# Area vacuum gripper for handling robots

## Who needs it
- Small packaging plants and robot integrators, ordering from our catalogue.
- One robot handles cartons, boards and sheet of changing size. They want one tool with nothing to reset between loads.

## Goals
- Gripping field of at least 700 x 85 mm.
- 360 N holding force at -0.25 bar. Payload 18 kg with a factor of two: at rest at -0.25 bar, and in 5 m/s² moves in any direction at -0.5 bar (friction 0.6).
- A 600 mm carton anywhere along the field: 12 kg in the same moves at -0.5 bar.
- Takes up 6 mm of unevenness.
- Emptying the tool adds at most 0.05 s to a pick.
- Lets go on a pulse of the customer's compressed air, up to 5.5 bar.
- Vacuum readable at the tool.
- A worn spot in the gripping face is renewed on site, by hand.

## Limits
- 950 x 145 x 140 mm, 6 kg.
- Withstands -0.8 bar.
- Indoors, 5 to 40 °C, cardboard dust.

## Must fit
- Hose of 32 mm bore with band clamp, from an external generator: 600 to 810 l/min at -0.25 bar, at least 870 l/min free flow.
- Our robot adapter: flat M8 slot nuts, 20 x 5 mm with a 10 x 2 mm tongue, in two rows 90 mm apart on top. Sensors clamp to the sides with the same nuts.
- G1/8 and G1/4 ports (ISO 228) at each end for customers' switches and valves.

## Volume and cost
- 400 a year, factory cost up to EUR 450.
- Later, shorter and longer versions should reuse most tooling.
- We have a general machine shop with welding, sheet metal work, printing and assembly. Regular suppliers cover castings, forgings, extrusions, plastic and rubber mouldings, springs, cut sheet, foam and coatings.

---

## What 18 kg asks of the face

At rest, 18 x 9.81 x 2 = 353 N, so the 360 N rating covers it. A sideways move is harder, because friction must carry it: 18 x (9.81 + 5/0.6) x 2 = 653 N at -0.5 bar.

The face must also follow 6 mm of unevenness. A 20 mm foam mat would do that at 30% squeeze, but one torn web means peeling off the whole mat. Separate push-in bellows cups can be renewed one at a time by hand.

I estimate that a 20 mm silicone cup pulls off at 6.1 N at -0.5 bar. Then 653 N takes 108 cups. I use 110, in five rows of 22, with 36 mm between cups and 20 mm between rows. Each row is shifted 9 mm against the next, which puts centres 21.9 mm apart and leaves 1.9 mm between lips. Unshifted rows would touch. The lips span 803 x 100 mm.

## Open cells must shut themselves

A 600 mm carton leaves about 30 cups in the open.

| Option | Result at the brief's limits |
|---|---|
| Fixed restrictor of 0.6 mm² per cell | Passes 0.6 mm² x 204 m/s x 0.6 = 4.4 l/min at -0.25 bar. A covered cell on porous board may leak 810/110 = 7.4 l/min, and is lost |
| Bought check valve per cup | Works, but at even EUR 2 each takes EUR 220 of the EUR 450 |
| Loose ball in a bore of the body | Chosen: a drilled hole and a ball |

Each 5 mm ball lies in a 6.7 mm bore. The edge of a 3 mm throat is its seat, and a film below is its lower stop, 2 mm down. A cloverleaf opening lets air past the resting ball.

I estimate that an acetal ball lifts at 8.2 l/min, low enough that 870 l/min could shut cells while up to 106 are open. But in the thinned air at -0.25 bar it lifts at 8.2 x √0.75 = 7.1 l/min, below the 7.4 l/min of a porous load. In a move that speeds up downwards at 5 m/s², with the air thinned to half at -0.5 bar, it lifts at 8.2 x √(0.5 x 4.81/9.81) = 4.1 l/min.

So the balls are stainless steel, 5.6 times heavier. They lift at about 19 l/min, and in that same move stay down up to 9.4 l/min, where a porous 600 mm carton leaks at most (810 - 30 x 4.4)/80 = 8.5 l/min per cell. They shut open cells only while up to 45 are open, against about 30 beside that carton.

A notch beside each seat leaves about 0.6 mm² open, so a shut cell that later meets a tight load empties and reopens. The price is 4.4 l/min for each shut cell.

## A hollow beam that is also the manifold

Milling the body from solid starts with 14 kg of aluminium and leaves an open trough that needs a lid. An extrusion gives the closed chamber, T-slots, screw channels and air lines in one die, and other lengths need no new one.

- **Chamber.** It is 108.6 mm wide with a 3 mm floor. At -0.8 bar a fixed-edge strip bears 0.08 x 108.6²/(2 x 3²) = 52 MPa in the floor and, at 2.5 mm, 75 MPa in the roof. Corner radii thicken the roof's ends, so I expect about 60 MPa there, well under the 170 MPa yield of 6063-T6.
- **T-slots.** They are 21.6 x 5.5 mm inside with a 10.5 mm mouth, on top and at the sides.
- **Screw channels.** Their 4.2 mm bore is the M5 tapping size.
- **Air lines.** Two 4 mm channels in the floor carry release air and the gauge's line to the far end.

## Emptying it in 0.05 s

The empty chamber holds about 3.3 l. At 600 l/min, -0.25 bar takes 3.3 x 0.25/10 = 0.08 s, which is too long. A closed-cell foam insert fills 2.4 l of it. With the cups, about 1.3 l remains, or 0.03 s.

Five stepped grooves over the valve rows leave about 415 mm² for air. At full flow, 18 l/s of thinned air runs there at 43 m/s, a speed head of about 0.01 bar.

## Holding cups to a body that expands less

ABS grows more than aluminium. Over 20 K, a single 798 mm cup carrier would shift about 0.5 mm at each end, as much as its 0.5 mm tape is thick. Carriers of six columns shift 0.15 mm. Three of six and one of four make 22, and the same two moulds make any even number of columns from four up.

Two pegs on each carrier pass through tape, film and adhesive into blind holes in the body, so the layers line up before they stick. The second peg runs in a slot that takes 0.7 mm of error.

## Ends, hose and gauge

Each cover has 1.5 mm stop strips that squeeze a 2 mm gasket by a quarter. M5 x 25 screws reach 25 - 13.5 - 1.5 = 10 mm into the body.

The gauge stands in one top notch of the function cover. Its line runs to the far end of the chamber, so it shows the vacuum farthest from the hose. Release air enters at the other notch and comes out at that same end. The end cover also has a spare port for an optional valve block, shut by a plate.

The hose tube is welded to a 75 mm flange between the top slots. Its screws enter closed rivet nuts, since a 2.5 mm roof holds only three M5 threads. They stand 47 mm apart across the body: at 55 mm the nuts' bulges would reach 32.25 mm from the middle, and the vault ends at 32 mm. A fifth nut stops the insert.

## Materials and processes

| Piece | Material | Process and what it asks |
|---|---|---|
| Profile | Aluminium 6063-T6 | Extruded, drilled, anodised; even walls, radii |
| Covers | Aluminium 6061-T6 | Milled from bar; 400 of each don't repay casting tools |
| Flange, tube | Aluminium 6061-T6 | Laser cut and turned, welded, then faced |
| Carriers | ABS | Injection moulded; ribs, 1° draft |
| Cups, 44,000 a year | Silicone | Moulded in eight cavities |
| Valve film | PET, 0.5 mm | Laser cut; the lobes are too small for a rule die |
| Film adhesive | PET tape | Die cut |
| Carrier tapes | EPDM | Die cut |
| Gaskets | EPDM | Laser cut, for webs down to 2 mm |
| Insert | PE foam | Profile, sawn to length |
| Blanking plate | Stainless steel 304 | Laser cut, countersunk |

Balls, screen, gauge, plugs, O-rings, nuts and screws are bought. There are no cables.

## Assembly and service

1. Stick the carriers to the film.
2. Set the rivet nuts, turn the profile underside up and drop in the balls.
3. Stick on the film with its carriers, pegs leading.
4. Slide in the insert and screw on the covers.
5. Fit the blanking plate, screen, connector, plugs and gauge.
6. Push in the cups and test for leaks.

Cups are changed from outside. The screen comes out after four screws. The film is a wear part, and changing it means new tapes too.

## Check against the brief

| Target | Verdict |
|---|---|
| Field 700 x 85 mm | Met: 803 x 100 |
| 360 N; 18 kg at rest | To be tested: needs 3.3 N a cup, estimate 4.7 N |
| 18 kg at 5 m/s² | Missed at the worst angle: level moves need 5.9 N a cup, estimate 6.1 N, but up and sideways at once takes 18 x (9.81 + 9.72) x 2/110 = 6.4 N. Tall loads fall shorter, see below |
| 12 kg on a 600 mm carton | Missed for tall cartons, see below. Flat ones to be tested: up to 12 x 19.53 x 2/80 = 5.9 N a cup. The generator must also feed about 30 notches at -0.5 bar, and the buyer has yet to give its flow there |
| 6 mm unevenness | To be tested: stroke 8 mm, at an estimated 2.5 N a cup |
| 0.05 s | To be tested at -0.25 bar: 0.03 s calculated. Missed at -0.5 bar, with about 0.07 s. Question to the buyer: may a pick at -0.5 bar take that long? |
| Release by air pulse | To be tested, also on the gauge, whose line opens beside the release air's |
| Readable vacuum | Met: 40 mm gauge |
| Renewal by hand | To be tested: a dry bead may need a hard last push, so the stem is wetted |
| 950 x 145 x 140 mm | Met: 849 x 130 x 125 with gauge |
| 6 kg | Met: the pieces add up to 5.1 kg |
| -0.8 bar | To be tested: only the profile's plain section is calculated, not its drilled places, the covers or the seals |
| 5 to 40 °C, dust | To be tested |
| Hose, slot nuts, ports | Met: 32 mm tube, slots of 21.6 x 5.5 mm in rows 90 mm apart, both threads in each cover; but the covers close the side slots, so sensor nuts go in with a cover off |
| EUR 450 | Not costed: the prices of all pieces must be added up before release; served by balls in drilled bores, the extrusion and milled covers |
| Other lengths | Met: extrusion die, moulds, covers and connector carry over; the film adhesive needs a new cutting die |

Weak spots, all still open:
- 18 kg on a 600 mm carton needs up to 18 x 19.53 x 2/80 = 8.8 N a cup, against an estimated 6.1 N at -0.5 bar.
- Moves across the bar tilt tall loads. With 18 kg centred 100 mm below the lips, 18 x 5 x 100 = 9,000 N mm adds 9,000 x 40/(44 x (40² + 20²)) = 4.1 N to the 1.6 N of weight on each outer cup. At -0.5 bar that uses up the factor of two.
- Over a porous 600 mm carton that speeds up downwards at -0.5 bar, the valves have only 9.4 - 8.5 = 0.9 l/min between staying open and shutting, and need tuning.
- Balls fall back by weight, so the gripper must pick face down. The buyer must say whether any pick is tilted.
- No filter protects the valves; only release air blows them clear. If a trial in cardboard dust jams them, the cells need screens.
- A load must cover at least 65 cups, or the steel balls stall and the vacuum is lost. Across the full width that takes a carton about 490 mm long; the brief asks for 600 mm. Smaller loads, if the buyer has any, need a generator with more free flow.

## Cups and balls that could drop a load

The model that follows still has the weak cups. A firmer cup and a trial of the balls hold up its release:

- **Cups.** For the tall load above, moved up and across at once, a firmer cup must pull off at 2 x (1.6 + √(4.1² + 0.8²)) = 11.6 N at -0.5 bar. Its walls and hardness have to be worked out. Pull tests must show it, and it may cost stroke.
- **Balls.** They must stay down over a porous 600 mm carton and shut the open cells beside it. Both margins rest on my estimate of the lift, so a trial with such a carton must show them.

design.py (build123d, millimetres) builds the pieces and their assembly, and ends with product, the parts list, where each made piece names the folder of its shop programs. Its other words: bodies: what moves as one, the first standing still; joins: how the copies of a body hold; joints: a tree, each at 0 in the pose drawn; holds_by: the pair that keeps a setting, or hand, or load; stops: copies that meet at the end of a range; springs: their two ends; order: each copy with the way it comes from, and how far; show: about six seconds of the product at work; set: formed after fitting; part_of: the larger machine; yearly: how many are made in a year; spec: the ratings, loads, sizes and flows of such a product; tools: tool points with their payload. Part 1 of 2:

FILE: design.py
"""Area vacuum gripper, 838 x 130, with 110 bellows cups and a ball check valve behind each."""

import math

from build123d import *


# Profile: x along it, z up from its underside
LENGTH, WIDTH, HEIGHT = 798, 130, 49.7
UNDERSIDE = 33  # above the cups' lips
WALL = 2.5  # roof and slot floors
FLANK_FROM, TOP_WIDTH, TOP_EDGE_R = 32, 118, 1.5
CORNER_R = 0.5
# T-slots for the series' own flat M8 slot nuts, 20 x 5 with a tongue of 10 x 2, which come with the robot's adapter
SLOT_Y, SLOT_WIDTH, SLOT_DEPTH, SLOT_LIP, SLOT_MOUTH, SLOT_R = 45, 21.6, 7.7, 2.2, 10.5, 1
SIDE_SLOT_Z = 22.5
FLUTE_Z, FLUTE_R = (5, 7.5, 10), 0.4
FILM_RECESS_WIDTH = 111
# One open chamber: at -0.8 bar its corners bear 60 MPa, and floor and roof each give 0.3, within the insert's play
CHAMBER_WIDTH, VAULT_WIDTH, FLOOR_Z = 108.6, 64, 3.7  # floor and sides of 3
SHOULDER_R, ROOT_R, CHAMBER_R = 3, 2.5, 1.5  # under the top slots, at the ridges' feet, in the other corners
RIDGE_WIDTH, RIDGE_Z = 8.4, 8.2
CHANNEL_Y, CHANNEL_Z, CHANNEL_D = 47, 4.7, 4  # release air on one side, the gauge's line on the other
SCREW_Y, SCREW_Z = 59.5, (7.5, 37.5)
END_THREAD = 14
SHOULDER_Z = HEIGHT - SLOT_DEPTH - WALL

# Threads: major diameter, pitch, tap drill
M3, M5 = (3, 0.5, 2.5), (5, 0.8, 4.2)
G18, G14 = (9.728, 0.907, 8.8), (13.157, 1.337, 11.8)  # G1/8 and G1/4 to ISO 228
M3_CLEAR, M5_CLEAR, M5_COARSE = 3.4, 5.5, 5.8  # ISO 273; the coarse holes take 0.8 of error in the extruded channels' pitch
DRILL_POINT = 140

# Suction cells: each row stands a quarter pitch off its neighbour
PITCH, ROW_PITCH, COLUMNS = 36, 20, 22
ROW_SHIFT = tuple(k * PITCH / 4 for k in (2, 1, 0, 3, 2))
FIRST_X = -((COLUMNS - 1) * PITCH + max(ROW_SHIFT)) / 2

# Check valves: a steel ball lifts at 19 l/min, or at 9.4 at -0.5 bar in a move that speeds up downwards at 5 m/s2.
# A porous carton 600 long draws 8.5 a cell at most, so covered cells stay open.
# Open cells, up to 45, share the generator's free flow of 870 l/min or more, and shut one after another from the inlet on.
BALL_D, VALVE_D, VALVE_DEPTH, THROAT_D = 5, 6.7, 5.1, 3  # for a lift of 2
# A notch leaves 0.6 mm2 beside the seated ball, a slit of 0.3 that passes 4.4 l/min at -0.25 bar, or 485 for all 110.
# A shut cell that meets a tight load empties and opens; on a carton that leaks 2 l/min it stays shut and holds at -0.21 bar.
BYPASS_D, BYPASS_OFFSET = 2, 1.2
FILM_WIDTH, FILM_T = 110, 0.5
ADHESIVE_T, ADHESIVE_HOLE = 0.2, 10
LOBES, LOBE_D, LOBE_OFFSET = 3, 3, 1.4  # cloverleaf that lets air pass the resting ball
FILM_RECESS = FILM_T + ADHESIVE_T

# Cup carriers: z up from the face that the cups bear on
LONG_COLUMNS, SHORT_COLUMNS = 6, 4
CARRIER_H, CARRIER_END, CARRIER_PLAY, RIB, DRAFT = 9.5, 7.8, 0.3, 1.6, 1
CARRIER_FLOOR = 2
SOCKET_MOUTH, SOCKET_D, SOCKET_H, SOCKET_LAND, BEAD_ROOM_D = 10.4, 8.8, 3.5, 1.2, 10.8
BOSS_D, RING_D, RING_PIN_D = 12.8, 6.4, 2.8
BAY_WIDTH, LONG_RIB_Y, CROSS_RIB_X, RIB_R = 16.8, 3, 4, 0.8
SEAL_T, SEAL_INSET, SEAL_HOLE = 0.5, 0.4, 10
PEG_D, PEG_H, PEG_LEAD = 3, 4, 0.6  # two pegs locate a carrier, its tape and the film on the profile before the adhesive touches
REGISTER_D, REGISTER_SLOT = 3.2, 4.4  # in the layers, a hole for the first peg and a slot for the second, which takes 0.7 of error in their distance
PEG_HOLES, PEG_HOLE_DEPTH = (3.6, 4.5), 4.2  # blind, in the ridges: the first peg's hole locates, the second's clears it anywhere in its slot

# Bellows cup, 2.5 folds, 40 Shore A: z up from its lip
CUP_H = UNDERSIDE - SEAL_T - CARRIER_H
LIP_D, FOLD_D, WAIST_D, NECK_D = 20, 21, 14.5, 12.5
FOLD_STEP, NECK_Z, FOLD_R, LIP_LAND = 3, 15.5, 1, 0.6
FOLD_WALLS = (1.3, 1.3, 2, 1.5, 1.3)  # radial, at each bend from the lip up: the thick middle waist stays round under vacuum while the load draws the folds out
CUP_BORE, STEM_D = 5, 9.3  # the socket squeezes the stem's wall by an eighth
BEAD_D, BEAD_TIP_D, BEAD_H, BEAD_LAND, BEAD_PLAY = 10.4, 7.7, 3, 0.8, 0.3
STROKE = 8
SUCTION_FORCE = 360  # N at -0.25 bar, the rating of all cups together

# Covers: x to the right as seen from outside, y up, z outward from the sealing face
GASKET_T, GASKET_GAP = 2, 1.5  # 50 Shore A, squeezed by a quarter, and by a seventh if the sheet is 0.25 thin
STOP_X, GASKET_ROOM = 58.2, 0.8  # a strip at each side bears on the profile and sets that gap
TAB_X, TAB_H, TAB_R = 63, 18.4, 1.2  # the gasket's tabs close the side slots and key it in the strips
COVER_T, COVER_BULGE, COVER_CHAMFER = 18.5, 3, 1
HEAD_SEAT, HEAD_ROOM = 13.5, 10.5
GROOVE_X, GROOVE_Y, GROOVE_PITCH, GROOVE_LEAN = -30, 4, 6, 17
GROOVE_LENGTHS, GROOVE_WIDTH, GROOVE_FLOOR = (36, 29, 22), 2, 16.8
PORT_X, PORT_Z = 13, 8.5
PORT_DEPTH, PORT_THREAD, PORT_LEAD = 16, 10.5, 0.3
PILOT_WIDTH, PILOT_H, PILOT_PLAY, PILOT_R, PILOT_LEAD = 10, 4, 0.5, 3, 0.8  # two pilots carry the gasket and enter a chamber that is up to 1 small
POCKET_WIDTH, POCKET_Y, POCKET_R = 78, 5, 6
FUNCTION_POCKET, END_POCKET = (25, 14.5), (25, 8)  # height, depth
CROSS_HOLE_Y, CROSS_HOLE_D = 35.5, 5  # from each upper port into the chamber
LINK_X, LINK_DEPTH = 30, 4  # grooves from the floor channels into the end cover's pocket
BLIND_HOLES, BLIND_D, BLIND_FLOOR, BLIND_CHAMFER = ((36.5, 35), (51.5, 18)), 8, 11.5, 0.6
PLATE_Y, PLATE_H, PLATE_BASE, PLATE_TOP, PLATE_R, PLATE_T, PLATE_PLAY = 19.5, 23.5, 40, 22, 2.5, 2, 0.3
PLATE_SCREWS, PLATE_SINK_D = ((6, 30), (24, 30)), 6.8
PLATE_EYE_D, PLATE_EYE_INSET = 2, 3  # a small hole in each square corner
PLATE_THREAD, PLATE_DRILL = 5, 6.5
SPARE_PORT, SPARE_D = (15, 26), 4  # for the optional valve block, shut by the blanking plate
ORING_BORE, ORING_CORD, ORING_GROOVE = 6, 1.5, (2, 1.15)  # groove's width and depth
NOTCH_Y = HEIGHT - SLOT_DEPTH
PLATE_SEAT = COVER_T - PLATE_T
BULGE_R = ((WIDTH / 2) ** 2 + COVER_BULGE**2) / (2 * COVER_BULGE)
CHANNEL_DEPTH = PORT_Z + CHANNEL_D / 2

# Hose connector, for a hose of 32 bore
INLET_X = -331
TUBE_D, TUBE_WALL, CONNECTOR_H, TUBE_LEAD = 32, 1.5, 41, 0.4
SPIGOT_D, SPIGOT_L, SPIGOT_PLAY = 31, 2, 0.4  # it ends inside the flange, which leaves room for the weld
FLANGE_SIZE, FLANGE_T, FLANGE_R = 75, 3.5, 4
FLANGE_SCREWS, CORNER_HOLES, CORNER_HOLE_D = (55, 47), 65, 4
KEEPER_X = 43  # from the inlet: the fifth nut's shank stops the insert, and its screw takes the earth wire of an antistatic hose
INLET_RING_BORE, INLET_RING_CORD = 42, 2
INLET_GROOVE_BORE, INLET_GROOVE_WIDTH, INLET_GROOVE_DEPTH = 42.4, 2.7, 1.5  # the ring clings to its inner wall and is squeezed by a quarter
SCREEN_D, SCREEN_T, SCREEN_HOLE, SCREEN_PITCH = 38, 0.8, 2.2, 2.8
SCREEN_SEAT_D, SCREEN_SEAT_DEPTH = 38.5, 0.5  # one in the roof, and one in the flange that keeps the weld off it
INLET_D = TUBE_D - 2 * TUBE_WALL
TUBE_L = CONNECTOR_H - FLANGE_T + SPIGOT_L

# Closed rivet nuts M5 in the roof, set from outside: z up from the underside of the head
NUT_D, NUT_L, NUT_HEAD_D, NUT_HEAD_H, NUT_HOLE = 7, 15.5, 10, 1, 7.1
NUT_BULGE_D, NUT_BULGE_H, NUT_THREAD = 9.5, 1.5, (4.5, 14)
NUT_ROOM_D, NUT_ROOM_LEAD = 10.6, 0.3  # their heads enter the flange and locate it

# Volume-reducing insert, between the fifth nut and the end cover's pilots
INSERT_X, INSERT_L, INSERT_PLAY = INLET_X + KEEPER_X + NUT_HEAD_D / 2, 678.5, 0.8
DUCTS = ((10, 14.5), (5, 18.5))  # width and top of the stepped groove over each ridge

# Gauge: z up from the shoulder of its stem, the dial toward -y
GAUGE_D, GAUGE_Z, GAUGE_BACK, GAUGE_FACE, GAUGE_FRONT = 40, 29, 11, 9, 13
GAUGE_SQUARE = 11  # in the middle of its notch, where a slim spanner 20 wide reaches it from the open end
BEZEL_D, BEZEL_L, DIAL_D, DIAL_T, WINDOW_T = 41.5, 5, 37.5, 0.5, 1
DIAL_ZERO, DIAL_SWEEP, SCALE_R = -45, 270, 17
TICKS = ((51, 1.4, 0.25), (11, 3, 0.5))  # count, length, width: one each 20 mbar, a long one each 100
POINTER_L, POINTER_TAIL, POINTER_TIP_W, POINTER_TAIL_W, HUB_D = 15, 8, 0.4, 2.6, 5
ARBOR_D, ARBOR_PLAY = 1.5, 0.06

# Plugs, their seals, and the screws' captive washers
PLUG_THREAD, PLUG_RING_T = 8, 1
WASHER_D, WASHER_T = 10, 1
FLANGE_SCREW_L, KEEPER_SCREW_L = 16, 12
SMALL_PLUG, LARGE_PLUG = (13.5, 2.5, 5), (17, 3, 6)  # head's diameter and height, key

ROOF = UNDERSIDE + HEIGHT
BASE = (Align.CENTER, Align.MIN)
UP = (Align.CENTER, Align.CENTER, Align.MIN)
DOWN = (Align.CENTER, Align.CENTER, Align.MAX)
SIDES = (-1, 1)
ROW_Y = [(row - (len(ROW_SHIFT) - 1) / 2) * ROW_PITCH for row in range(len(ROW_SHIFT))]
COVER_SCREWS = [(side * SCREW_Y, z) for side in SIDES for z in SCREW_Z]
CHANNELS = [(side * CHANNEL_Y, CHANNEL_Z) for side in SIDES]
FLANGE_HOLES = [(a * FLANGE_SCREWS[0] / 2, b * FLANGE_SCREWS[1] / 2) for a in SIDES for b in SIDES]
NUT_HOLES = [*FLANGE_HOLES, (KEEPER_X, 0)]
TOP_PORTS = [(-PORT_X, HEIGHT, G18), (PORT_X, HEIGHT, G14)]
NOTCH_PORTS = [(side * SLOT_Y, NOTCH_Y, G18) for side in SIDES]


def cells(columns, first=0):
    """The middles of the suction cells, column by column."""
    return [(first + column * PITCH + shift, y) for column in range(columns) for shift, y in zip(ROW_SHIFT, ROW_Y)]


def pegs(columns, first=0):
    """A carrier's pegs, each between two cells; they fit only one way round."""
    between = cells(columns - 1, first + PITCH / 2)
    return [between[0], between[-2]]


def point(d):
    """The length of a drill's point."""
    return d / 2 / math.tan(math.radians(DRILL_POINT / 2))


CELLS = cells(COLUMNS, FIRST_X)
*LONG_X, SHORT_X = (FIRST_X + column * PITCH for column in range(0, COLUMNS, LONG_COLUMNS))
PEG_PAIRS = [pegs(LONG_COLUMNS, x) for x in LONG_X] + [pegs(SHORT_COLUMNS, SHORT_X)]
LOBE_TIP = LOBE_OFFSET * math.cos(math.pi / LOBES) + math.sqrt(LOBE_D**2 / 4 - (LOBE_OFFSET * math.sin(math.pi / LOBES)) ** 2)
BALL_DOWN = FILM_T + math.sqrt(BALL_D**2 / 4 - LOBE_TIP**2)
BALL_UP = FILM_RECESS + VALVE_DEPTH + point(VALVE_D - THROAT_D) - math.sqrt(BALL_D**2 - THROAT_D**2) / 2
BALL_LIFT = BALL_UP - BALL_DOWN


def drilling(d, depth, thread=0, thread_depth=0, lead=0):
    """A blind hole down from z = 0 that ends in the drill's point, with its thread and countersink."""
    with BuildPart(mode=Mode.PRIVATE) as hole:
        with BuildSketch(Plane.XZ):
            Polygon((0, 0), (0, -depth - point(d)), (d / 2, -depth), (d / 2, 0), align=None)
        revolve(axis=Axis.Z)
        if thread:
            Cylinder(thread / 2, thread_depth, align=DOWN)
        if lead:
            Cone(thread / 2, thread / 2 + lead, lead, align=DOWN)
    return hole.part


def body_outline():
    """The outline that profile and covers share."""
    with BuildSketch(mode=Mode.PRIVATE) as outline:
        with BuildLine():
            Polyline((0, 0), (WIDTH / 2, 0), (WIDTH / 2, FLANK_FROM))
            TangentArc((WIDTH / 2, FLANK_FROM), (TOP_WIDTH / 2, HEIGHT), tangent=(0, 1))
            Line((TOP_WIDTH / 2, HEIGHT), (0, HEIGHT))
            mirror(about=Plane.YZ)
        make_face()
        fillet([v for v in outline.vertices().group_by(Axis.Y)[-1] if abs(v.X) > SLOT_Y], TOP_EDGE_R)
    return outline.sketch


def profile_section():
    outline = body_outline()
    with BuildSketch(mode=Mode.PRIVATE) as slot:
        Rectangle(SLOT_MOUTH, 2 * SLOT_LIP)
        with Locations((0, -SLOT_DEPTH)):
            RectangleRounded(SLOT_WIDTH, SLOT_DEPTH - SLOT_LIP, SLOT_R, align=BASE)
    with BuildSketch(mode=Mode.PRIVATE) as chamber:
        with Locations((0, FLOOR_Z)):
            Rectangle(CHAMBER_WIDTH, SHOULDER_Z - FLOOR_Z, align=BASE)
            Rectangle(VAULT_WIDTH, HEIGHT - WALL - FLOOR_Z, align=BASE)
        with Locations([(y, 0) for y in ROW_Y + [-CHANNEL_Y, CHANNEL_Y]]):
            Rectangle(RIDGE_WIDTH, RIDGE_Z, align=BASE, mode=Mode.SUBTRACT)
        floor, crests, shoulders, roof = chamber.vertices().group_by(Axis.Y)
        floor, shoulders = (corners.sort_by(lambda v: abs(v.X)) for corners in (floor, shoulders))
        for corners, radius in ((floor[:-4], ROOT_R), (floor[-4:] + roof, CHAMBER_R), (crests + shoulders[:2], CORNER_R), (shoulders[2:], SHOULDER_R)):
            fillet([chamber.vertices().sort_by_distance(v)[0] for v in corners], radius)
    with BuildSketch(mode=Mode.PRIVATE) as section:
        add(outline)
        add(chamber.sketch, mode=Mode.SUBTRACT)
        for side in SIDES:
            with Locations(Pos(side * SLOT_Y, HEIGHT), Pos(side * WIDTH / 2, SIDE_SLOT_Z) * Rot(Z=-90 * side)):
                add(slot.sketch, mode=Mode.SUBTRACT)
        lips = [v for v in section.vertices() if v.Y > NOTCH_Y and math.isclose(abs(abs(v.X) - SLOT_Y), SLOT_MOUTH / 2) or math.isclose(abs(v.Y - SIDE_SLOT_Z), SLOT_MOUTH / 2)]
        fillet(lips + [v for v in section.vertices().group_by(Axis.Y)[0] if abs(v.X) > SLOT_Y], CORNER_R)
        Rectangle(FILM_RECESS_WIDTH, FILM_RECESS, align=BASE, mode=Mode.SUBTRACT)
        with Locations([(side * WIDTH / 2, z) for side in SIDES for z in FLUTE_Z]):
            Circle(FLUTE_R, mode=Mode.SUBTRACT)
        with Locations(COVER_SCREWS):
            Circle(M5[2] / 2, mode=Mode.SUBTRACT)
        with Locations(CHANNELS):
            Circle(CHANNEL_D / 2, mode=Mode.SUBTRACT)
    return section.sketch


def make_profile():
    section, peg_holes = profile_section(), [drilling(d, PEG_HOLE_DEPTH) for d in PEG_HOLES]
    with BuildPart() as valve:
        with BuildSketch(Plane.XZ):
            seat = FILM_RECESS + VALVE_DEPTH
            Polygon((0, 0), (VALVE_D / 2, 0), (VALVE_D / 2, seat), (THROAT_D / 2, seat + point(VALVE_D - THROAT_D)), (THROAT_D / 2, RIDGE_Z + WALL), (0, RIDGE_Z + WALL), align=None)
        revolve(axis=Axis.Z)
        with Locations((BYPASS_OFFSET, 0)):
            Cylinder(BYPASS_D / 2, RIDGE_Z + WALL, align=UP)
    with BuildPart() as profile:
        with BuildSketch(Plane.YZ.offset(-LENGTH / 2)):
            add(section)
        extrude(amount=LENGTH)
        for side in SIDES:  # M5 for the covers
            with BuildSketch(Plane.YZ.offset(side * LENGTH / 2)):
                with Locations(COVER_SCREWS):
                    Circle(M5[0] / 2)
            extrude(amount=-side * END_THREAD, mode=Mode.SUBTRACT)
        with BuildSketch(Plane((INLET_X, 0, HEIGHT))):  # inlet
            Circle(INLET_D / 2)
            with Locations(NUT_HOLES):
                Circle(NUT_HOLE / 2)
        extrude(amount=-WALL, mode=Mode.SUBTRACT)
        with Locations((INLET_X, 0, HEIGHT)):
            Cylinder(SCREEN_SEAT_D / 2, SCREEN_SEAT_DEPTH, align=DOWN, mode=Mode.SUBTRACT)
        with Locations(CELLS):
            add(valve.part, mode=Mode.SUBTRACT)
        for hole, places in zip(peg_holes, zip(*PEG_PAIRS)):
            with Locations(*places):
                add(hole, rotation=(180, 0, 0), mode=Mode.SUBTRACT)
    return profile.part


def insert_section():
    with BuildSketch(mode=Mode.PRIVATE) as section:
        with Locations((0, FLOOR_Z)):
            Rectangle(2 * ROW_Y[-1], SHOULDER_Z - INSERT_PLAY - FLOOR_Z, align=BASE)
            Rectangle(VAULT_WIDTH - 2 * INSERT_PLAY, HEIGHT - WALL - INSERT_PLAY - FLOOR_Z, align=BASE)
        with Locations((0, RIDGE_Z + INSERT_PLAY)):
            Rectangle(CHAMBER_WIDTH - 2 * INSERT_PLAY, SHOULDER_Z - RIDGE_Z - 2 * INSERT_PLAY, align=BASE)
        with Locations([(y, 0) for y in ROW_Y]):
            for width, top in DUCTS:
                Rectangle(width, top, align=BASE, mode=Mode.SUBTRACT)
        feet, *_, shoulders, _ = section.vertices().group_by(Axis.Y)
        blunt = feet + [v for v in shoulders if abs(v.X) > SLOT_Y]
        fillet([v for v in section.vertices() if v not in blunt], 2 * CORNER_R)
        fillet([section.vertices().sort_by_distance(v)[0] for v in blunt], ROOT_R)
    return section.sketch


def make_insert():
    section = insert_section()
    with BuildPart() as insert:
        with BuildSketch(Plane.YZ):
            add(section)
        extrude(amount=INSERT_L)
    return insert.part


def cloverleaf():
    with BuildSketch(mode=Mode.PRIVATE) as opening:
        with PolarLocations(LOBE_OFFSET, LOBES):
            Circle(LOBE_D / 2)
    return opening.sketch


def registers(pairs):
    """For each pair of pegs: a hole for the first, and for the second a slot that points at the first."""
    with BuildSketch(mode=Mode.PRIVATE) as openings:
        for first, second in pairs:
            with Locations(first):
                Circle(REGISTER_D / 2)
            with Locations(second):
                SlotOverall(REGISTER_SLOT, REGISTER_D, rotation=math.degrees(math.atan2(second[1] - first[1], second[0] - first[0])))
    return openings.sketch


def make_valve_film():
    opening, peg_openings = cloverleaf(), registers(PEG_PAIRS)
    with BuildPart() as film:
        with BuildSketch():
            Rectangle(LENGTH, FILM_WIDTH)
            with Locations(CELLS):
                add(opening, mode=Mode.SUBTRACT)
            add(peg_openings, mode=Mode.SUBTRACT)
        extrude(amount=FILM_T)
    return film.part


def make_film_adhesive():
    peg_openings = registers(PEG_PAIRS)
    with BuildPart() as layer:
        with BuildSketch():
            Rectangle(LENGTH, FILM_WIDTH)
            with Locations(CELLS):
                Circle(ADHESIVE_HOLE / 2, mode=Mode.SUBTRACT)
            add(peg_openings, mode=Mode.SUBTRACT)
        extrude(amount=ADHESIVE_T)
    return layer.part


def carrier_outline(columns, inset=0):
    """Five staggered strips, whose stepped ends nest in those of the next carrier; drawn in by inset."""
    span = (columns - 1) * PITCH
    with BuildSketch(mode=Mode.PRIVATE) as outline:
        with Locations(cells(1, span / 2)):
            Rectangle(span + 2 * CARRIER_END, ROW_PITCH)
        offset(amount=-CARRIER_PLAY - inset, kind=Kind.INTERSECTION)
    return outline.sketch


def upright_edges(builder):
    return builder.edges().filter_by(Plane.XY, reverse=True)


def carrier(columns):
    outline, span = carrier_outline(columns), (columns - 1) * PITCH
    slope, depth = math.tan(math.radians(DRAFT)), CARRIER_H - CARRIER_FLOOR
    with BuildPart() as socket:
        with BuildSketch(Plane.XZ):
            Polygon((0, 0), (SOCKET_MOUTH / 2, 0), (SOCKET_D / 2 + SOCKET_LAND * slope, SOCKET_H - SOCKET_LAND), (SOCKET_D / 2, SOCKET_H), (BEAD_ROOM_D / 2, SOCKET_H),
                    (BEAD_ROOM_D / 2 + (CARRIER_H - SOCKET_H) * slope, CARRIER_H), (0, CARRIER_H), align=None)
        revolve(axis=Axis.Z)
    with BuildPart() as bay:  # the pockets between the ribs, from one socket to the next
        with BuildSketch():
            Rectangle(PITCH - RIB, BAY_WIDTH)
            with GridLocations(PITCH, 0, 2, 1):
                Circle(BOSS_D / 2, mode=Mode.SUBTRACT)
            with GridLocations(0, 2 * LONG_RIB_Y, 1, 2):
                Rectangle(PITCH, RIB, mode=Mode.SUBTRACT)
            with GridLocations(2 * CROSS_RIB_X, 0, 2, 1):
                Rectangle(RIB, ROW_PITCH, mode=Mode.SUBTRACT)
            Rectangle(2 * CROSS_RIB_X, RING_D + 2 * RIB, mode=Mode.SUBTRACT)
            Circle(RING_D / 2)
        extrude(amount=depth, taper=DRAFT)
        fillet([e for e in upright_edges(bay) if math.hypot(PITCH / 2 - abs(e.center().X), e.center().Y) > BAY_WIDTH / 2 - RIB_R and abs(e.center().Y) > RIB_R], RIB_R)
        Cone(RING_PIN_D / 2, RING_PIN_D / 2 + depth * slope, depth, align=UP, mode=Mode.SUBTRACT)  # the pin in the ring
    with BuildPart() as corners:  # the two pockets beyond a row's last socket
        with BuildSketch():
            with Locations((RIB / 2, 0)):
                Rectangle(CARRIER_END - 1.5 * RIB, BAY_WIDTH, align=(Align.MIN, Align.CENTER))
            Circle(BOSS_D / 2, mode=Mode.SUBTRACT)
            Rectangle(PITCH, 2 * LONG_RIB_Y + RIB, mode=Mode.SUBTRACT)
        extrude(amount=depth, taper=DRAFT)
        fillet([e for e in upright_edges(corners) if abs(e.center().Y) > BAY_WIDTH / 2 - RIB_R], RIB_R)
    with BuildPart() as part:
        with BuildSketch(Plane.XY.offset(CARRIER_H)):
            add(outline)
        extrude(amount=-CARRIER_H)
        draft(part.faces().filter_by(Plane.XY, reverse=True), Plane.XY.offset(CARRIER_H), -DRAFT)
        fillet(upright_edges(part), RIB_R)
        with Locations(cells(columns)):
            add(socket.part, mode=Mode.SUBTRACT)
        for first, turn in ((0, 180), (span, 0)):
            with Locations(cells(1, first)):
                add(corners.part, rotation=(0, 0, turn), mode=Mode.SUBTRACT)
        with Locations(cells(columns - 1, PITCH / 2)):
            add(bay.part, mode=Mode.SUBTRACT)
        with Locations([(x, y, CARRIER_H) for x, y in pegs(columns)]):
            Cone(PEG_D / 2, PEG_D / 2 - PEG_H * slope, PEG_H, align=UP)
        chamfer(part.edges().group_by(Axis.Z)[-1], PEG_LEAD)
    return part.part


def make_long_carrier():
    return carrier(LONG_COLUMNS)


def make_short_carrier():
    return carrier(SHORT_COLUMNS)


def carrier_seal(columns):
    """Elastic tape, adhesive on both sides, that holds a carrier and parts its cells."""
    outline, peg_openings = carrier_outline(columns, SEAL_INSET), registers([pegs(columns)])
    with BuildPart() as seal:
        with BuildSketch() as flat:
            add(outline)
            fillet(flat.vertices(), 2 * CORNER_R)
            with Locations(cells(columns)):
                Circle(SEAL_HOLE / 2, mode=Mode.SUBTRACT)
            add(peg_openings, mode=Mode.SUBTRACT)
        extrude(amount=SEAL_T)
    return seal.part


def make_long_carrier_tape():
    return carrier_seal(LONG_COLUMNS)


def make_short_carrier_tape():
    return carrier_seal(SHORT_COLUMNS)


def make_bellows_cup():
    folds = [((WAIST_D if k % 2 else FOLD_D) / 2, k * FOLD_STEP) for k in range(1, 5)] + [(NECK_D / 2, NECK_Z)]
    bead = CUP_H + SOCKET_H + BEAD_PLAY
    with BuildPart() as cup:
        with BuildSketch(Plane.XZ) as wall:
            Polygon((LIP_D / 2, 0), (LIP_D / 2, LIP_LAND), *folds, (NECK_D / 2, CUP_H), (STEM_D / 2, CUP_H), (STEM_D / 2, bead), (BEAD_D / 2, bead),
                    (BEAD_D / 2, bead + BEAD_LAND), (BEAD_TIP_D / 2, bead + BEAD_H), (CUP_BORE / 2, bead + BEAD_H), (CUP_BORE / 2, CUP_H - FOLD_STEP),
                    *reversed([(r - thickness, z) for (r, z), thickness in zip(folds, FOLD_WALLS)]), (LIP_D / 2 - LIP_LAND, 0), align=None)
            bends = wall.vertices().filter_by_position(Axis.Y, FOLD_STEP / 2, NECK_Z + LIP_LAND)
            chamfer(bends.sort_by(Axis.X)[:-2], LIP_LAND)
            fillet(wall.vertices().group_by(Axis.X)[-1], FOLD_R)
        revolve(axis=Axis.Z)
    return cup.part


def cover_outline():
    """The body's outline, notched so that slot nuts slide in."""
    outline = body_outline()
    with BuildSketch(mode=Mode.PRIVATE) as notched:
        add(outline)
        with Locations([(side * SLOT_Y, NOTCH_Y) for side in SIDES]):
            Rectangle(SLOT_WIDTH, SLOT_DEPTH, align=BASE, mode=Mode.SUBTRACT)
    return notched.sketch


def pilot_outlines():
    with BuildSketch(mode=Mode.PRIVATE) as pilots:
        with Locations([(side * ((CHAMBER_WIDTH - PILOT_WIDTH) / 2 - PILOT_PLAY), RIDGE_Z + PILOT_PLAY) for side in SIDES]):
            RectangleRounded(PILOT_WIDTH, SHOULDER_Z - RIDGE_Z - 2 * PILOT_PLAY, PILOT_R, align=BASE)
    return pilots.sketch


def gasket_tabs(room=0):
    with BuildSketch(mode=Mode.PRIVATE) as tabs:
        with Locations((0, SIDE_SLOT_Z)):
            RectangleRounded(2 * (TAB_X + room), TAB_H + 2 * room, TAB_R + room)
    return tabs.sketch


def cover_face(x):
    """The height of a cover's bulged face."""
    return COVER_T - BULGE_R + math.sqrt(BULGE_R**2 - x**2)


def grooves():
    """Foot and head of the three slanted grooves in a cover's face."""
    lean = math.radians(GROOVE_LEAN)
    feet = [(GROOVE_X + k * GROOVE_PITCH, GROOVE_Y) for k in range(len(GROOVE_LENGTHS))]
    return [((x, y), (x + length * math.sin(lean), y + length * math.cos(lean))) for (x, y), length in zip(feet, GROOVE_LENGTHS)]


def port(x, y):
    """The mouth of a port in a cover's top, its z pointing out."""
    return Pos(x, y, PORT_Z) * Rot(X=-90)


def cover(pocket, ports):
    """What both covers have."""
    outline, pilots, bays = cover_outline(), pilot_outlines(), gasket_tabs(GASKET_ROOM)
    holes = [port(x, y) * drilling(thread[2], PORT_DEPTH, thread[0], PORT_THREAD, PORT_LEAD) for x, y, thread in ports]
    holes += [Pos(side * PORT_X, CROSS_HOLE_Y) * Rot(X=180) * drilling(CROSS_HOLE_D, PORT_Z) for side in SIDES]
    with BuildPart() as part:
        extrude(outline, COVER_T + COVER_BULGE, dir=(0, 0, 1))
        with BuildSketch(Plane.XZ):  # bulged face
            with BuildLine():
                arc = ThreePointArc((-WIDTH / 2, COVER_T - COVER_BULGE), (0, COVER_T), (WIDTH / 2, COVER_T - COVER_BULGE))
                Polyline(arc @ 1, (WIDTH, 2 * COVER_T), (-WIDTH, 2 * COVER_T), arc @ 0)
            make_face()
            with Locations([(side * WIDTH / 2, COVER_T - COVER_BULGE + COVER_CHAMFER) for side in SIDES]):  # chamfered at both sides
                RegularPolygon(2 * COVER_CHAMFER, 4)
        extrude(amount=-HEIGHT, mode=Mode.SUBTRACT)
        with BuildSketch():  # stop strips
            add(outline)
            Rectangle(2 * STOP_X, 3 * HEIGHT, mode=Mode.SUBTRACT)
            add(bays, mode=Mode.SUBTRACT)
        extrude(amount=GASKET_GAP, dir=(0, 0, -1))
        extrude(pilots, PILOT_H, dir=(0, 0, -1))
        chamfer(part.edges().group_by(Axis.Z)[0], PILOT_LEAD)
        with BuildSketch():
            with Locations((0, POCKET_Y)):
                RectangleRounded(POCKET_WIDTH, pocket[0], POCKET_R, align=BASE)
        extrude(amount=pocket[1], mode=Mode.SUBTRACT)
        with BuildSketch(Plane.XY.offset(HEAD_SEAT)):  # screw heads' recesses, open to the side
            with Locations([(x + math.copysign(HEAD_ROOM / 2, x), y) for x, y in COVER_SCREWS]):
                SlotCenterToCenter(HEAD_ROOM, HEAD_ROOM)
        extrude(amount=COVER_T, mode=Mode.SUBTRACT)
        with Locations(COVER_SCREWS):
            Hole(M5_COARSE / 2)
        with BuildSketch(Plane.XY.offset(GROOVE_FLOOR)):
            for foot, head in grooves():
                SlotCenterPoint((Vector(foot) + Vector(head)) / 2, head, GROOVE_WIDTH)
        extrude(amount=COVER_T, mode=Mode.SUBTRACT)
        for hole in holes:
            add(hole, mode=Mode.SUBTRACT)
    return part.part


def make_function_cover():
    blank = cover(FUNCTION_POCKET, TOP_PORTS + NOTCH_PORTS)
    down, across = drilling(CROSS_HOLE_D, NOTCH_Y - CHANNEL_Z + CHANNEL_D / 2), drilling(CHANNEL_D, CHANNEL_DEPTH)
    with BuildPart() as part:
        add(blank)
        with Locations([port(x, y) for x, y, _ in NOTCH_PORTS]):  # gauge and release air to the floor channels
            add(down, mode=Mode.SUBTRACT)
        with Locations([Pos(x, y) * Rot(X=180) for x, y in CHANNELS]):
            add(across, mode=Mode.SUBTRACT)
    return part.part


def plate_outline(play=0):
    with BuildSketch(mode=Mode.PRIVATE) as plate:
        Polygon((0, PLATE_Y), (PLATE_BASE, PLATE_Y), (PLATE_TOP, PLATE_Y + PLATE_H), (0, PLATE_Y + PLATE_H), align=None)
        fillet(plate.vertices(), PLATE_R)
        if play:
            offset(amount=play)
    return plate.sketch


def make_end_cover():
    blank, recess, tapped = cover(END_POCKET, TOP_PORTS), plate_outline(PLATE_PLAY), drilling(M3[2], PLATE_DRILL, M3[0], PLATE_THREAD)
    with BuildPart() as part:
        add(blank)
        with BuildSketch():
            with Locations([(side * (CHANNEL_Y + LINK_X) / 2, CHANNEL_Z) for side in SIDES]):
                SlotCenterToCenter(CHANNEL_Y - LINK_X, CHANNEL_D)
        extrude(amount=LINK_DEPTH, mode=Mode.SUBTRACT)
        with BuildSketch(Plane.XY.offset(BLIND_FLOOR)):
            with Locations([(side * x, y) for side in SIDES for x, y in BLIND_HOLES]):
                Circle(BLIND_D / 2)
        extrude(amount=COVER_T, mode=Mode.SUBTRACT)
        with Locations([(side * x, y, cover_face(x) - BLIND_CHAMFER) for side in SIDES for x, y in BLIND_HOLES]):
            Cone(BLIND_D / 2, BLIND_D / 2 + 2 * BLIND_CHAMFER, 2 * BLIND_CHAMFER, align=UP, mode=Mode.SUBTRACT)
        with BuildSketch(Plane.XY.offset(PLATE_SEAT)):
            add(recess)
        extrude(amount=COVER_T, mode=Mode.SUBTRACT)
        with BuildSketch(Plane((*SPARE_PORT, PLATE_SEAT))):
            Circle(ORING_BORE / 2 + ORING_GROOVE[0])
            Circle(ORING_BORE / 2, mode=Mode.SUBTRACT)
        extrude(amount=-ORING_GROOVE[1], mode=Mode.SUBTRACT)
        with Locations(SPARE_PORT):
            Hole(SPARE_D / 2)
        with Locations([(x, y, PLATE_SEAT) for x, y in PLATE_SCREWS]):
            add(tapped, mode=Mode.SUBTRACT)
    return part.part


def make_blanking_plate():
    outline = plate_outline()
    with BuildPart() as plate:
        extrude(outline, PLATE_T, dir=(0, 0, 1))
        with Locations([(x, y, PLATE_T) for x, y in PLATE_SCREWS]):
            CounterSinkHole(M3_CLEAR / 2, PLATE_SINK_D / 2, counter_sink_angle=90)
        with Locations((PLATE_EYE_INSET, PLATE_Y + PLATE_EYE_INSET), (PLATE_EYE_INSET, PLATE_Y + PLATE_H - PLATE_EYE_INSET)):
            Hole(PLATE_EYE_D / 2)
    return plate.part


def make_cover_gasket():
    # Its window fits the cover's pilots without play, and goes on with the cover; no rim hides its edge along the top
    tabs = gasket_tabs()
    with BuildPart() as gasket:
        with BuildSketch():
            Rectangle(2 * (STOP_X - GASKET_ROOM), NOTCH_Y, align=BASE)
            Rectangle(2 * SLOT_Y - SLOT_WIDTH, HEIGHT, align=BASE)
            add(tabs)
            with Locations((0, RIDGE_Z + PILOT_PLAY)):
                RectangleRounded(CHAMBER_WIDTH - 2 * PILOT_PLAY, SHOULDER_Z - RIDGE_Z - 2 * PILOT_PLAY, PILOT_R, align=BASE, mode=Mode.SUBTRACT)
            with Locations(COVER_SCREWS):
                Circle(M5_CLEAR / 2, mode=Mode.SUBTRACT)
            with Locations(CHANNELS):
                Circle(CHANNEL_D / 2, mode=Mode.SUBTRACT)
        extrude(amount=GASKET_T)
    return gasket.part


def flange_outline():
    with BuildSketch(mode=Mode.PRIVATE) as outline:
        RectangleRounded(FLANGE_SIZE, FLANGE_SIZE, FLANGE_R)
        Circle((SPIGOT_D + SPIGOT_PLAY) / 2, mode=Mode.SUBTRACT)
        with Locations(FLANGE_HOLES):
            Circle(M5_CLEAR / 2, mode=Mode.SUBTRACT)
        with GridLocations(CORNER_HOLES, CORNER_HOLES, 2, 2):
            Circle(CORNER_HOLE_D / 2, mode=Mode.SUBTRACT)
    return outline.sketch


def make_connector_flange():
    outline = flange_outline()
    with BuildPart() as flange:
        extrude(outline, FLANGE_T, dir=(0, 0, 1))
        with BuildSketch():
            Circle(INLET_GROOVE_BORE / 2 + INLET_GROOVE_WIDTH)
            Circle(INLET_GROOVE_BORE / 2, mode=Mode.SUBTRACT)
        extrude(amount=INLET_GROOVE_DEPTH, mode=Mode.SUBTRACT)
        Cylinder(SCREEN_SEAT_D / 2, SCREEN_SEAT_DEPTH, align=UP, mode=Mode.SUBTRACT)
        with Locations(FLANGE_HOLES):
            Cylinder(NUT_ROOM_D / 2, NUT_HEAD_H, align=UP, mode=Mode.SUBTRACT)
            Cone(NUT_ROOM_D / 2 + NUT_ROOM_LEAD, NUT_ROOM_D / 2, NUT_ROOM_LEAD, align=UP, mode=Mode.SUBTRACT)
    return flange.part


def make_connector_tube():
    with BuildPart() as tube:
        with BuildSketch():
            Circle(TUBE_D / 2)
            Circle(INLET_D / 2, mode=Mode.SUBTRACT)
        extrude(amount=TUBE_L)
        chamfer(tube.edges().group_by(Axis.Z)[-1].sort_by(SortBy.RADIUS)[-1], TUBE_LEAD)
        with BuildSketch():
            Circle(TUBE_D)
            Circle(SPIGOT_D / 2, mode=Mode.SUBTRACT)
        extrude(amount=SPIGOT_L, mode=Mode.SUBTRACT)
    return tube.part


# Bought parts


def make_filter_screen():
    # Woven cloth of 0.25 mesh in a flat rim, drawn as a coarse grid
    count = 2 * int(INLET_D / 2 / SCREEN_PITCH) + 1
    grid = GridLocations(SCREEN_PITCH, SCREEN_PITCH, count, count).local_locations
    with BuildPart() as screen:
        with BuildSketch():
            Circle(SCREEN_D / 2)
            with Locations([at for at in grid if at.position.length < INLET_D / 2]):
                Rectangle(SCREEN_HOLE, SCREEN_HOLE, mode=Mode.SUBTRACT)
        extrude(amount=SCREEN_T)
    return screen.part


def dial_plane(forward):
    """Square to the gauge's axis, so far in front of its stem."""
    return Plane((0, -forward, GAUGE_Z), x_dir=(1, 0, 0), z_dir=(0, -1, 0))


def make_gauge_stem():
    with BuildPart() as stem:
        Box(GAUGE_SQUARE, GAUGE_SQUARE, GAUGE_Z / 2, align=UP)
        chamfer(stem.edges().filter_by(Axis.Z), CORNER_R)
        Cylinder(G18[0] / 2, PLUG_THREAD, align=DOWN)
        Cylinder(THROAT_D / 2, PLUG_THREAD, align=DOWN, mode=Mode.SUBTRACT)
    return stem.part


def make_gauge_case():
    # Drawn solid, without its Bourdon tube and movement
    stem = make_gauge_stem()
    with BuildPart() as case:
        with BuildSketch(dial_plane(-GAUGE_BACK)):
            Circle(GAUGE_D / 2)
        extrude(amount=GAUGE_BACK + GAUGE_FACE)
        fillet(case.edges().sort_by(Axis.Y)[-1], TOP_EDGE_R)
        with BuildSketch(dial_plane(0)):
            Circle(ARBOR_D / 2)
        extrude(amount=GAUGE_FACE, mode=Mode.SUBTRACT)
        add(stem, mode=Mode.SUBTRACT)
    return case.part


def make_gauge_dial():
    with BuildPart() as dial:
        with BuildSketch(dial_plane(GAUGE_FACE)):
            Circle(DIAL_D / 2)
            Circle(ARBOR_D, mode=Mode.SUBTRACT)
            for count, length, width in TICKS:  # printed on the bought dial, drawn as slits
                with PolarLocations(SCALE_R - length / 2, count, DIAL_ZERO, DIAL_SWEEP, endpoint=True):
                    Rectangle(length, width, mode=Mode.SUBTRACT)
        extrude(amount=DIAL_T)
    return dial.part


def make_gauge_pointer():
    with BuildPart() as pointer:
        with BuildSketch(dial_plane(0)):
            Circle((ARBOR_D - ARBOR_PLAY) / 2)
        extrude(amount=GAUGE_FACE + 3 * DIAL_T)
        with BuildSketch(dial_plane(GAUGE_FACE + 3 * DIAL_T)):
            Polygon((-POINTER_TAIL, -POINTER_TAIL_W / 2), (POINTER_L, -POINTER_TIP_W / 2), (POINTER_L, POINTER_TIP_W / 2), (-POINTER_TAIL, POINTER_TAIL_W / 2),
                    align=None, rotation=DIAL_ZERO)
            Circle(HUB_D / 2)
        extrude(amount=DIAL_T)
    return pointer.part


def make_gauge_bezel():
    with BuildPart() as bezel:
        with BuildSketch(dial_plane(GAUGE_FRONT)):
            Circle(BEZEL_D / 2)
        extrude(amount=-BEZEL_L)
        fillet(bezel.edges().sort_by(Axis.Y)[0], WINDOW_T)
        for d, forward in ((DIAL_D, GAUGE_FRONT), (GAUGE_D, GAUGE_FACE)):
            with BuildSketch(dial_plane(forward)):
                Circle(d / 2)
            extrude(amount=-BEZEL_L, mode=Mode.SUBTRACT)
    return bezel.part


def make_gauge_window():
    with BuildPart() as window:
        with BuildSketch(dial_plane(GAUGE_FRONT)):
            Circle(DIAL_D / 2)
        extrude(amount=-WINDOW_T)
    return window.part


def plug(thread, head_d, head_h, key):
    with BuildPart() as part:
        Cylinder(head_d / 2, head_h, align=UP)
        chamfer(part.edges().sort_by(Axis.Z)[-1], CORNER_R)
        Cylinder(thread[0] / 2, PLUG_THREAD, align=DOWN)
        with BuildSketch(Plane.XY.offset(head_h)):
            RegularPolygon(key / 2, 6, major_radius=False)
        extrude(amount=-key, mode=Mode.SUBTRACT)
    return part.part


def make_small_plug():
    return plug(G18, *SMALL_PLUG)


def make_large_plug():
    return plug(G14, *LARGE_PLUG)


def make_release_port_plug():
    with BuildPart() as part:
        Cylinder(G18[0] / 2, PLUG_THREAD, align=DOWN)
        with BuildSketch():
            RegularPolygon(SMALL_PLUG[2] / 2, 6, major_radius=False)
        extrude(amount=-PLUG_THREAD / 2, mode=Mode.SUBTRACT)
    return part.part


def ring(bore, outside, thickness):
    with BuildPart() as part:
        Cylinder(outside / 2, thickness, align=UP)
        Hole(bore / 2)
    return part.part


def make_small_plug_ring():
    return ring(10, SMALL_PLUG[0], PLUG_RING_T)


def make_large_plug_ring():
    return ring(13.4, LARGE_PLUG[0], PLUG_RING_T)


def o_ring(bore, cord):
    with BuildPart() as part:
        Torus((bore + cord) / 2, cord / 2)
    return part.part


def make_o_ring():
    return o_ring(ORING_BORE, ORING_CORD)


def make_inlet_o_ring():
    return o_ring(INLET_RING_BORE, INLET_RING_CORD)


def make_rivet_nut():
    """As set: the bulge lies under the roof."""
    with BuildPart() as nut:
        Cylinder(NUT_HEAD_D / 2, NUT_HEAD_H, align=UP)
        chamfer(nut.edges().sort_by(Axis.Z)[-1], NUT_ROOM_LEAD)
        Cylinder(NUT_D / 2, NUT_L, align=DOWN)
        Cylinder(NUT_HOLE / 2, WALL, align=DOWN)
        with Locations((0, 0, -WALL)):
            Cylinder(NUT_BULGE_D / 2, NUT_BULGE_H, align=DOWN)
        with Locations((0, 0, NUT_HEAD_H)):
            CounterBoreHole(M5[0] / 2, M5_CLEAR / 2, NUT_HEAD_H + NUT_THREAD[0], NUT_HEAD_H + NUT_THREAD[1])
    return nut.part


def make_valve_ball():
    with BuildPart() as ball:
        Sphere(BALL_D / 2)
    return ball.part


def button_screw(d, length, key):
    """ISO 7380."""
    head_r, head_h, lead = 0.95 * d, 0.55 * d, 0.12 * d
    with BuildPart() as screw:
        with BuildSketch(Plane.XZ):
            with BuildLine():
                side = Polyline((0.4 * d, head_h), (0, head_h), (0, -length), (d / 2 - lead, -length), (d / 2, lead - length), (d / 2, 0), (head_r, 0), (head_r, 0.15 * head_h))
                RadiusArc(side @ 0, side @ 1, 1.1 * d)
            make_face()
        revolve(axis=Axis.Z)
        with BuildSketch(Plane.XY.offset(head_h)):
            RegularPolygon(key / 2, 6, major_radius=False)
        extrude(amount=-0.6 * head_h, mode=Mode.SUBTRACT)
    return screw.part


def make_cover_screw():
    return button_screw(M5[0], 25, 3)


def washer_screw(length):
    """A button head and its captive washer as one, z up from the washer's underside."""
    plain = button_screw(M5[0], length, 3)
    with BuildPart() as screw:
        Cylinder(WASHER_D / 2, WASHER_T, align=UP)
        with Locations((0, 0, WASHER_T)):
            add(plain)
    return screw.part


def make_flange_screw():
    return washer_screw(FLANGE_SCREW_L)


def make_keeper_screw():
    return washer_screw(KEEPER_SCREW_L)


def make_plate_screw():
    """ISO 10642 M3x6."""
    with BuildPart() as screw:
        Cylinder(M3[0] / 2, 6, align=DOWN)
        Cone(M3[0] / 2, 1.12 * M3[0], 0.62 * M3[0], align=DOWN)
        with BuildSketch():
            RegularPolygon(1, 6, major_radius=False)
        extrude(amount=-1.2, mode=Mode.SUBTRACT)
    return screw.part

# Places
FUNCTION_END, FAR_END = (Plane((side * (LENGTH / 2 + GASKET_GAP), 0, UNDERSIDE), x_dir=(0, side, 0), z_dir=(side, 0, 0)).location for side in SIDES)
ENDS = (FUNCTION_END, FAR_END)
GAUGE_AT = (-LENGTH / 2 - GASKET_GAP - PORT_Z, -SLOT_Y, UNDERSIDE + NOTCH_Y)
INLET = Location((INLET_X, 0, ROOF))
SQUEEZE = (GASKET_T - GASKET_GAP) / 2

if __name__ == "__main__":
    cup, ball, long_carrier, long_tape = make_bellows_cup(), make_valve_ball(), make_long_carrier(), make_long_carrier_tape()
    gasket, cover_screw, flange_screw, plate_screw, nut = make_cover_gasket(), make_cover_screw(), make_flange_screw(), make_plate_screw(), make_rivet_nut()
    small_plug, large_plug, small_ring, large_ring = make_small_plug(), make_large_plug(), make_small_plug_ring(), make_large_plug_ring()
    assembly = Compound(children=[
        Location((0, 0, UNDERSIDE)) * make_profile(),  # Profile-1
        Location((INSERT_X, 0, UNDERSIDE)) * make_insert(),  # Insert-1
        *[Location((x, y, UNDERSIDE + BALL_DOWN)) * ball for x, y in CELLS],  # Valve ball
        Location((0, 0, UNDERSIDE + FILM_T)) * make_film_adhesive(),  # Film adhesive-1
        Location((0, 0, UNDERSIDE)) * make_valve_film(),  # Valve film-1
        *[Location((x, 0, UNDERSIDE - SEAL_T)) * long_tape for x in LONG_X],  # Long carrier tape
        Location((SHORT_X, 0, UNDERSIDE - SEAL_T)) * make_short_carrier_tape(),  # Short carrier tape-1
        *[Location((x, 0, CUP_H)) * long_carrier for x in LONG_X],  # Long carrier
        Location((SHORT_X, 0, CUP_H)) * make_short_carrier(),  # Short carrier-1
        *[Location((x, y, 0)) * cup for x, y in CELLS],  # Bellows cup
        *[end * Location((0, 0, -GASKET_GAP - SQUEEZE)) * gasket for end in ENDS],  # Cover gasket
        FUNCTION_END * make_function_cover(),  # Function cover-1
        FAR_END * make_end_cover(),  # End cover-1
        *[end * Location((x, y, HEAD_SEAT)) * cover_screw for end in ENDS for x, y in COVER_SCREWS],  # Cover screw
        FAR_END * Location((*SPARE_PORT, PLATE_SEAT - ORING_GROOVE[1] / 2)) * make_o_ring(),  # O-ring-1
        FAR_END * Location((0, 0, PLATE_SEAT)) * make_blanking_plate(),  # Blanking plate-1
        *[FAR_END * Location((x, y, COVER_T)) * plate_screw for x, y in PLATE_SCREWS],  # Plate screw
        *[end * port(-PORT_X, HEIGHT) * small_ring for end in ENDS],  # Small plug ring
        *[end * port(-PORT_X, HEIGHT + PLUG_RING_T) * small_plug for end in ENDS],  # Small plug
        *[end * port(PORT_X, HEIGHT) * large_ring for end in ENDS],  # Large plug ring
        *[end * port(PORT_X, HEIGHT + PLUG_RING_T) * large_plug for end in ENDS],  # Large plug
        FUNCTION_END * port(-SLOT_Y, NOTCH_Y) * make_release_port_plug(),  # Release port plug-1
        *[INLET * Location((x, y, 0)) * nut for x, y in NUT_HOLES],  # Rivet nut
        INLET * Location((0, 0, -SCREEN_SEAT_DEPTH)) * make_filter_screen(),  # Filter screen-1
        INLET * Location((0, 0, INLET_GROOVE_DEPTH / 2)) * make_inlet_o_ring(),  # Inlet O-ring-1
        INLET * make_connector_flange(),  # Connector flange-1
        INLET * Location((0, 0, CONNECTOR_H - TUBE_L)) * make_connector_tube(),  # Connector tube-1
        *[INLET * Location((x, y, FLANGE_T)) * flange_screw for x, y in FLANGE_HOLES],  # Flange screw
        INLET * Location((KEEPER_X, 0, NUT_HEAD_H)) * make_keeper_screw(),  # Keeper screw-1
        Location(GAUGE_AT) * make_gauge_stem(),  # Gauge stem-1
        Location(GAUGE_AT) * make_gauge_case(),  # Gauge case-1
        Location(GAUGE_AT) * make_gauge_dial(),  # Gauge dial-1
        Location(GAUGE_AT) * make_gauge_pointer(),  # Gauge pointer-1
        Location(GAUGE_AT) * make_gauge_bezel(),  # Gauge bezel-1
        Location(GAUGE_AT) * make_gauge_window(),  # Gauge window-1
    ])


def copies(name, count, first=1):
    return [f"{name}-{k}" for k in range(first, first + count)]


def put(names, way, travel):
    return {"put": names, "from": way, "travel": travel}


def group(name, first, *steps):
    return {"group": name, "steps": [{"put": [first]}, *steps]}


def m5_thread(male, start, end):
    return [{"male": male, "d": M5[0], "pitch": M5[1], "from": [0, 0, -start], "to": [0, 0, -end]}]


def pipe_thread(thread):
    # The gauge and the release port's plug have taper threads, R1/8, drawn parallel
    return [{"male": True, "d": thread[0], "pitch": thread[1], "from": [0, 0, 0], "to": [0, 0, -PLUG_THREAD]}]


BLUE, GREEN, GREY = "#313a96 paint", "#08b578 plastic", "#dcdcd8 plastic"
GAUGE = "vacuum gauge 40 mm, 0 to -1 bar, R1/8 below with thread sealant"
GAUGE_PARTS = [f"Gauge {part}-1" for part in ("stem", "case", "dial", "pointer", "bezel", "window")]
BALLS, CUPS = copies("Valve ball", len(CELLS)), copies("Bellows cup", len(CELLS))
VALVES = [f"valve {k + 1}" for k in range(len(CELLS))]
CARRIERS = copies("Long carrier", len(LONG_X)) + ["Short carrier-1"]
TAPES = copies("Long carrier tape", len(LONG_X)) + ["Short carrier tape-1"]
NUTS = copies("Rivet nut", len(NUT_HOLES))
ABOVE, BELOW, NEAR, FAR = [0, 0, 1], [0, 0, -1], [-1, 0, 0], [1, 0, 0]
UNCOVERED = [valve for valve, (x, _) in zip(VALVES, CELLS) if abs(x) > 300]  # beside a carton 600 long
ALL_SHUT = {valve: BALL_LIFT for valve in VALVES}
HOSE_MOUTH = [INLET_X, 0, ROOF + CONNECTOR_H - 3]

GROUPS = [
    group("connector", "Connector flange-1", put(["Connector tube-1"], ABOVE, 10), put(["Inlet O-ring-1"], BELOW, 10)),
    group("function cover", "Function cover-1", put(["Cover gasket-1"], FAR, 10)),
    group("end cover", "End cover-1", put(["Cover gasket-2"], NEAR, 10)),
    *[group(f"carrier {k + 1}", holder, put([tape], ABOVE, 10)) for k, (holder, tape) in enumerate(zip(CARRIERS, TAPES))],
    # The film is laminated on register pins, and the carriers make it a stiff plate
    group("suction plate", "Valve film-1", put(["Film adhesive-1"], ABOVE, 10), *[put([f"@carrier {k + 1}"], BELOW, 20) for k in range(len(CARRIERS))]),
]
ORDER = [
    {"put": ["Profile-1"]},
    put(NUTS, ABOVE, 20),
    put(BALLS, BELOW, 15),  # the profile lies underside up until the film is on
    put(["@suction plate"], BELOW, 20),
    put(["Insert-1"], FAR, INSERT_L + 20),
    put(["@function cover"], NEAR, 20),
    put(copies("Cover screw", 4), NEAR, 35),
    put(["@end cover"], FAR, 20),
    put(copies("Cover screw", 4, 5), FAR, 35),
    put(["O-ring-1"], FAR, 10),
    put(["Blanking plate-1"], FAR, 10),
    put(copies("Plate screw", 2), FAR, 15),
    put(["Filter screen-1"], ABOVE, 10),
    put(["@connector"], ABOVE, 20),
    put(copies("Flange screw", 4) + ["Keeper screw-1"], ABOVE, 60),
    put(copies("Small plug ring", 2) + copies("Large plug ring", 2), ABOVE, 10),
    put(copies("Small plug", 2) + copies("Large plug", 2) + ["Release port plug-1"], ABOVE, 20),
    put(GAUGE_PARTS, ABOVE, 25),
    put(CUPS, BELOW, 20),
]
STEPS = [step for built in GROUPS for step in built["steps"]] + ORDER
FIXED = [name for step in STEPS for name in step["put"] if name not in (*BALLS, *CUPS, "Gauge pointer-1") and not name.startswith("@")]

# Supply: air only, with no electrics. An external generator draws 600 to 810 l/min at -0.25 bar through the connector.
# It is switched on after the cups have met the load.
# Suction: cup, socket, cloverleaf, valve bore, throat, the insert's groove, the room under the inlet, screen, tube.
# Release air: G1/8 port in the function cover's notch, floor channel at +y, the end cover's pocket, all five grooves.
# Gauge: the other notch's port, floor channel at -y, the end cover's pocket; it reads the end farthest from the hose.
product = {
    "name": "Area vacuum gripper 838 x 130",
    "yearly": 400,
    "pieces": {
        "Profile": {"folder": "profile", "material": "aluminium 6063-T6", "finish": "aluminium"},
        "Insert": {"folder": "insert", "material": "foam", "finish": "#d9d6a0 plastic"},  # stiff closed-cell PE foam
        "Valve film": {"folder": "valve_film", "material": "PET", "finish": "#cfd4cc plastic"},
        "Film adhesive": {"folder": "film_adhesive", "material": "PET", "finish": "#cfd4cc plastic"},  # PET tape with acrylic adhesive on both sides
        "Long carrier tape": {"folder": "long_carrier_tape", "material": "rubber EPDM", "finish": GREY},
        "Short carrier tape": {"folder": "short_carrier_tape", "material": "rubber EPDM", "finish": GREY},
        "Long carrier": {"folder": "long_carrier", "material": "ABS", "finish": GREY},
        "Short carrier": {"folder": "short_carrier", "material": "ABS", "finish": GREY},
        "Bellows cup": {"folder": "bellows_cup", "material": "silicone", "finish": GREEN},
        "Cover gasket": {"folder": "cover_gasket", "material": "rubber EPDM", "finish": "black rubber"},
        "Function cover": {"folder": "function_cover", "material": "aluminium 6061-T6", "finish": BLUE},
        "End cover": {"folder": "end_cover", "material": "aluminium 6061-T6", "finish": BLUE},
        "Blanking plate": {"folder": "blanking_plate", "material": "stainless steel 304", "finish": "stainless steel"},
        "Connector flange": {"folder": "connector_flange", "material": "aluminium 6061-T6", "finish": BLUE},
        "Connector tube": {"folder": "connector_tube", "material": "aluminium 6061-T6", "finish": BLUE},
        "Valve ball": {"bought": "precision ball 5 mm, stainless steel", "material": "stainless steel 304", "finish": "stainless steel", "grams": 0.52},
        "Filter screen": {"bought": "rimmed filter disc 38 x 0.8, stainless wire cloth 0.25", "material": "stainless steel 304", "finish": "stainless steel", "grams": 3},
        # All screws are ordered with a locking patch to DIN 267-28, which their names leave out
        "Cover screw": {"bought": "ISO7380 M5x25", "finish": "zinc steel"},
        "Flange screw": {"bought": f"button head screw M5 x {FLANGE_SCREW_L} with captive washer", "material": "bolt steel 23MnB4", "finish": "zinc steel", "grams": 3.7,
                         "threads": m5_thread(True, 0, FLANGE_SCREW_L - WASHER_T)},
        "Keeper screw": {"bought": f"button head screw M5 x {KEEPER_SCREW_L} with captive washer", "material": "bolt steel 23MnB4", "finish": "zinc steel", "grams": 3.2,
                         "threads": m5_thread(True, 0, KEEPER_SCREW_L - WASHER_T)},
        "Rivet nut": {"bought": "blind rivet nut M5, closed end, flat head with sealant under it", "material": "cold-heading steel C10C", "finish": "zinc steel", "grams": 3.2, "set": True,
                      "threads": m5_thread(False, *NUT_THREAD)},
        "Plate screw": {"bought": "ISO10642 M3x6", "finish": "zinc steel"},
        "O-ring": {"bought": "ORING 6x1.5"},
        "Inlet O-ring": {"bought": f"ORING {INLET_RING_BORE}x{INLET_RING_CORD}"},
        "Small plug": {"bought": "screw plug G1/8 with hexagon socket", "material": "brass C360", "finish": "chrome", "grams": 7, "threads": pipe_thread(G18)},
        "Large plug": {"bought": "screw plug G1/4 with hexagon socket", "material": "brass C360", "finish": "chrome", "grams": 13, "threads": pipe_thread(G14)},
        "Small plug ring": {"bought": "polyamide sealing washer G1/8", "material": "PA6", "finish": "black plastic", "grams": 0.1},
        "Large plug ring": {"bought": "polyamide sealing washer G1/4", "material": "PA6", "finish": "black plastic", "grams": 0.1},
        "Release port plug": {"bought": "taper plug DIN 906 R1/8 with thread sealant", "material": "brass C360", "finish": "chrome", "grams": 4, "threads": pipe_thread(G18)},
        "Gauge stem": {"bought": GAUGE, "material": "brass C360", "finish": "brass", "grams": 22, "threads": pipe_thread(G18)},
        "Gauge case": {"bought": GAUGE, "material": "ABS", "finish": "black plastic", "grams": 24},
        "Gauge dial": {"bought": GAUGE, "material": "aluminium 5052-H32", "finish": "white paint", "grams": 1.5},
        "Gauge pointer": {"bought": GAUGE, "material": "aluminium 5052-H32", "finish": "black paint", "grams": 0.1},
        "Gauge bezel": {"bought": GAUGE, "material": "stainless steel 304", "finish": "chrome", "grams": 4},
        "Gauge window": {"bought": GAUGE, "material": "acrylic", "finish": "clear", "grams": 1.4},
    },
    "bodies": {"lips": CUPS, "gripper": FIXED, "pointer": ["Gauge pointer-1"], **{valve: [ball] for valve, ball in zip(VALVES, BALLS)}},
